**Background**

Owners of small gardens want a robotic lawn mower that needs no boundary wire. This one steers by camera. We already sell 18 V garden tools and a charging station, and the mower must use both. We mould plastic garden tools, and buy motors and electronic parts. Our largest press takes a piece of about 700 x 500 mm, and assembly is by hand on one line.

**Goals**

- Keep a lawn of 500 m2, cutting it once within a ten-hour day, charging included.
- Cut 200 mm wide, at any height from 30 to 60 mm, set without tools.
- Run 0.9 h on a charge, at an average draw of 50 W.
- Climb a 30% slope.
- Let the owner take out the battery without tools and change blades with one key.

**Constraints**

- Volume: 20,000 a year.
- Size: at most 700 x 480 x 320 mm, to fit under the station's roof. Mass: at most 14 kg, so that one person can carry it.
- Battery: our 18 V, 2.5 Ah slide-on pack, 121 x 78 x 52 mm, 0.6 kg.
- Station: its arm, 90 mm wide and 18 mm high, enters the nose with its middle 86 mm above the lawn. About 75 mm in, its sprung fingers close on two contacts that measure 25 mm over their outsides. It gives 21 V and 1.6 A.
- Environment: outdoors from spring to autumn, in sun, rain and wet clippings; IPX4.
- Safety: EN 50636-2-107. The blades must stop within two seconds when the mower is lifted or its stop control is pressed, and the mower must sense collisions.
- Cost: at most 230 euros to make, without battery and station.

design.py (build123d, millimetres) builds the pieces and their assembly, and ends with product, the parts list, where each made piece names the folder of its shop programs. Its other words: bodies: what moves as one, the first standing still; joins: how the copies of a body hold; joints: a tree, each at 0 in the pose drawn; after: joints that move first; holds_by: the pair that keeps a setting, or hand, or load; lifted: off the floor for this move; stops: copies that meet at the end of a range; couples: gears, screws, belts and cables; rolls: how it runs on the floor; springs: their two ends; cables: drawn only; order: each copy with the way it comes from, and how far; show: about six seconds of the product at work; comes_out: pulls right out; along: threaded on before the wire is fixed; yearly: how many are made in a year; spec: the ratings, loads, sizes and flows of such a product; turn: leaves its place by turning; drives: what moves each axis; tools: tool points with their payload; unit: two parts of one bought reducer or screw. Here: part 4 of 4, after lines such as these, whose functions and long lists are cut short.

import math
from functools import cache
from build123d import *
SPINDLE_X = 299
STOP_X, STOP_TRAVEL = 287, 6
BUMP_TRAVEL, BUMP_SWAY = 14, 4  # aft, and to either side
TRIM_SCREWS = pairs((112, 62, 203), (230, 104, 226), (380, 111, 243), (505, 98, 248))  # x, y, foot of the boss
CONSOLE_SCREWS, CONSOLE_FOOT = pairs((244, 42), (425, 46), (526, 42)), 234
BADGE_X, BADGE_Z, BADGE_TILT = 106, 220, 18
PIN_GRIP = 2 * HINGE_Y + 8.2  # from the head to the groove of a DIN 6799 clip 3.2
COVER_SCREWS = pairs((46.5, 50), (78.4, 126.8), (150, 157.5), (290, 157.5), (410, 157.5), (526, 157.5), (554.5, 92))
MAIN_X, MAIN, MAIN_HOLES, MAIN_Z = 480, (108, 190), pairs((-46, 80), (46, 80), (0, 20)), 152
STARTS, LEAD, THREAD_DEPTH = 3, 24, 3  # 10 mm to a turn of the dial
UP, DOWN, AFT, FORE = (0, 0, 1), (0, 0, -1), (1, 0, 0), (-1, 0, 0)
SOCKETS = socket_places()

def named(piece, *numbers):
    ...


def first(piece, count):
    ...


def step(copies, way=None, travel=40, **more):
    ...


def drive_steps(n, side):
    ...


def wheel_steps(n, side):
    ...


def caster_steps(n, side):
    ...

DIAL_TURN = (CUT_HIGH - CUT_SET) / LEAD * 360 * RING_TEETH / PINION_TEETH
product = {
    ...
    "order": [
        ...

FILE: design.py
        step("Height drum-1", UP, 70),
        {"group": "cup", "steps": [step("Motor cup-1"), step("Height ring-1", UP, 42, lead=LEAD, at=(SPINDLE_X, 0, 0))]}, step("@cup", UP, 110),
        step("Dial pinion-1", UP), step("Ring keeper-1", UP), step(first("Drum screw", 4), UP),
        step("Motor seal-1", UP, 130), step(["Blade motor-1", "Blade rotor-1"], UP, 130), step("Guard-1", DOWN), step(first("Motor screw", 4), DOWN), step("Blade hub-1", DOWN), step("Hub washer-1", DOWN), step("Hub screw-1", DOWN),
        *drive_steps(1, -1), *drive_steps(2, 1),
        step(first("Contact seal", 2), DOWN), step(first("Charge contact", 2), DOWN), step(first("Screw seal", 2), DOWN), step(first("Contact screw", 2), DOWN), step(first("Ring terminal", 2), UP, 70), step(first("Terminal nut", 2), UP, 70),
        step("Terminal block-1", UP, 50), step(first("Terminal screw", 2), UP), step(first("Sensor board", 4), UP, 60), step(first("Sensor screw", 8), UP, 70),
        {"group": "vision", "steps": [step("Vision board-1"), step("Vision processor-1", UP), step("Heat sink-1", UP)]}, step("@vision", UP, 60), step(first("Vision board screw", 4), UP, 60),
        step("Main board-1", UP), step(first("Main board screw", len(MAIN_HOLES)), UP), step("Battery-1", AFT, 140),
        {"group": "hatch", "steps": [step("Hatch-1"), step("Hatch gasket-1", FORE)]}, step("@hatch", AFT), step("Hinge pin-2", path=[(0, PIN_GRIP + 5, 0), (40, 0, 0)]), step("Hinge clip-2", AFT),
        *(step(first(piece, 2), AFT) for piece in ("Toggle", "Toggle washer", "Toggle screw")),
        step("Cover seal-1", UP, 100), step("Dial seal-1", UP, 60),
        {"group": "cover", "steps": [step("Cover-1"), step("Vent seal-1", UP), step("Vent-1", UP)]}, step("@cover", UP, 110), step(first("Cover screw", len(COVER_SCREWS)), UP, 70),
        {"group": "shell", "steps": [
            step("Shell-1"),
            {"group": "light", "steps": [step("Light lens-1"), step("Light board-1", AFT), step(first("Light board screw", 4), AFT)]}, step("@light", FORE, 90), step(first("Lens screw", 2), DOWN, 70),
            {"group": "trim", "steps": [
                step("Trim-1"), step("Badge-1", tuple(Vector(0, 0, 1).rotate(Axis.Y, -BADGE_TILT))),
                {"group": "camera", "steps": [step("Bezel-1"), step("Camera window-1", FORE), step("Camera-1", AFT), step(first("Camera screw", 2), AFT),
                                              step("Camera cap-1", AFT), step("Camera grommet-1", AFT)]}, step("@camera", DOWN, 50), step(first("Bezel screw", 2), DOWN, 50)]},
            step("@trim", UP, 100), step(first("Trim screw", len(TRIM_SCREWS)), DOWN, 170),
            {"group": "console", "steps": [
                step("Console-1"), step(first("Lid magnet", 2), UP), step(first("Rain electrode", 2), UP), step(named("Ring terminal", 3, 4), DOWN), step(named("Terminal nut", 3, 4), DOWN),
                step("Panel gasket-1", DOWN), step("Keypad-1", DOWN),
                {"group": "display", "steps": [step("Display board-1"), step("Display-1", UP)]}, step("@display", DOWN), step(first("Display screw", 4), DOWN),
                step("Sensor board-5", DOWN), step(named("Sensor screw", 9, 10), DOWN), {"group": "yoke", "steps": [step("Stop yoke-1"), step("Stop magnet-1", DOWN)]}, step("@yoke", DOWN, 70),
                step(first("Stop spring", 2), UP), step("Stop button-1", UP), step(first("Stop screw", 2), DOWN, 70),
                step("Lid hinge-1", UP, 60), step(first("Hinge screw", 2), DOWN)]},
            step("@console", UP, 70), step(first("Console screw", len(CONSOLE_SCREWS)), DOWN, 160)]},
        step("@shell", UP, 180), step(first("Shell screw", 4), DOWN, 200),
        step("Nose plug-1", path=[tuple(Plane(SOCKETS[0]).z_dir * 9), (0, 0, -80)]), step("Console plug-1", tuple(Plane(SOCKETS[1]).z_dir), 60), step("Height dial-1", UP), step("Dial screw-1", UP),
        {"group": "lid", "steps": [step("Lid-1"), step(named("Lid magnet", 3, 4), DOWN), step(first("Lid brake", 2), DOWN), step("Hinge pin-1", (0, 1, 0), 80), step("Hinge clip-1", DOWN)]}, step("@lid", UP, 70),
        {"group": "bumper", "steps": [step("Bumper-1"), step(first("Bumper magnet", 2), UP), step(first("Bumper spring", 4), UP)]}, step("@bumper", path=[(-8, 0, 0), (0, 0, -120)]),  # lifted ahead of its place with the springs slack, and pushed back
        step(first("Bumper slider", 4), DOWN, 90), step(first("Post screw", 4), DOWN, 110),
        *caster_steps(1, -1), *caster_steps(2, 1), *wheel_steps(1, -1), *wheel_steps(2, 1),
        {"group": "disc", "steps": [step("Blade disc-1"), step(first("Blade insert", 4), DOWN)]}, step("@disc", DOWN, 70), step(first("Disc screw", 3), DOWN, 70), step(first("Blade", 4), DOWN, 70), step(first("Blade screw", 4), DOWN, 70),
    ],
    "show": [
        {"move": {"lid": 60}, "seconds": 0.8}, {"move": {"dial": -DIAL_TURN}, "seconds": 1}, {"move": {"lid": 0}, "seconds": 0.7}, {"light": True, "seconds": 0.2},
        {"move": {"roll": 600, "spindle": -2880}, "seconds": 2, "steady": True}, {"move": {"bump.slide": BUMP_TRAVEL, "spindle": -3240}, "seconds": 0.3},
        {"move": {"roll": 400, "bump.slide": 0, "left caster.turn": 180, "right caster.turn": -180, "spindle": -4320}, "seconds": 1}, {"move": {"stop": STOP_TRAVEL}, "seconds": 0.3}, {"move": {"stop": 0}, "seconds": 0.2},
    ],
    "spec": {"size": [614.7, 422.1, 284.5], "grams": 12000, "volts": 18, "watts": 50, "run_hours": 0.9, "ip": 4},
}
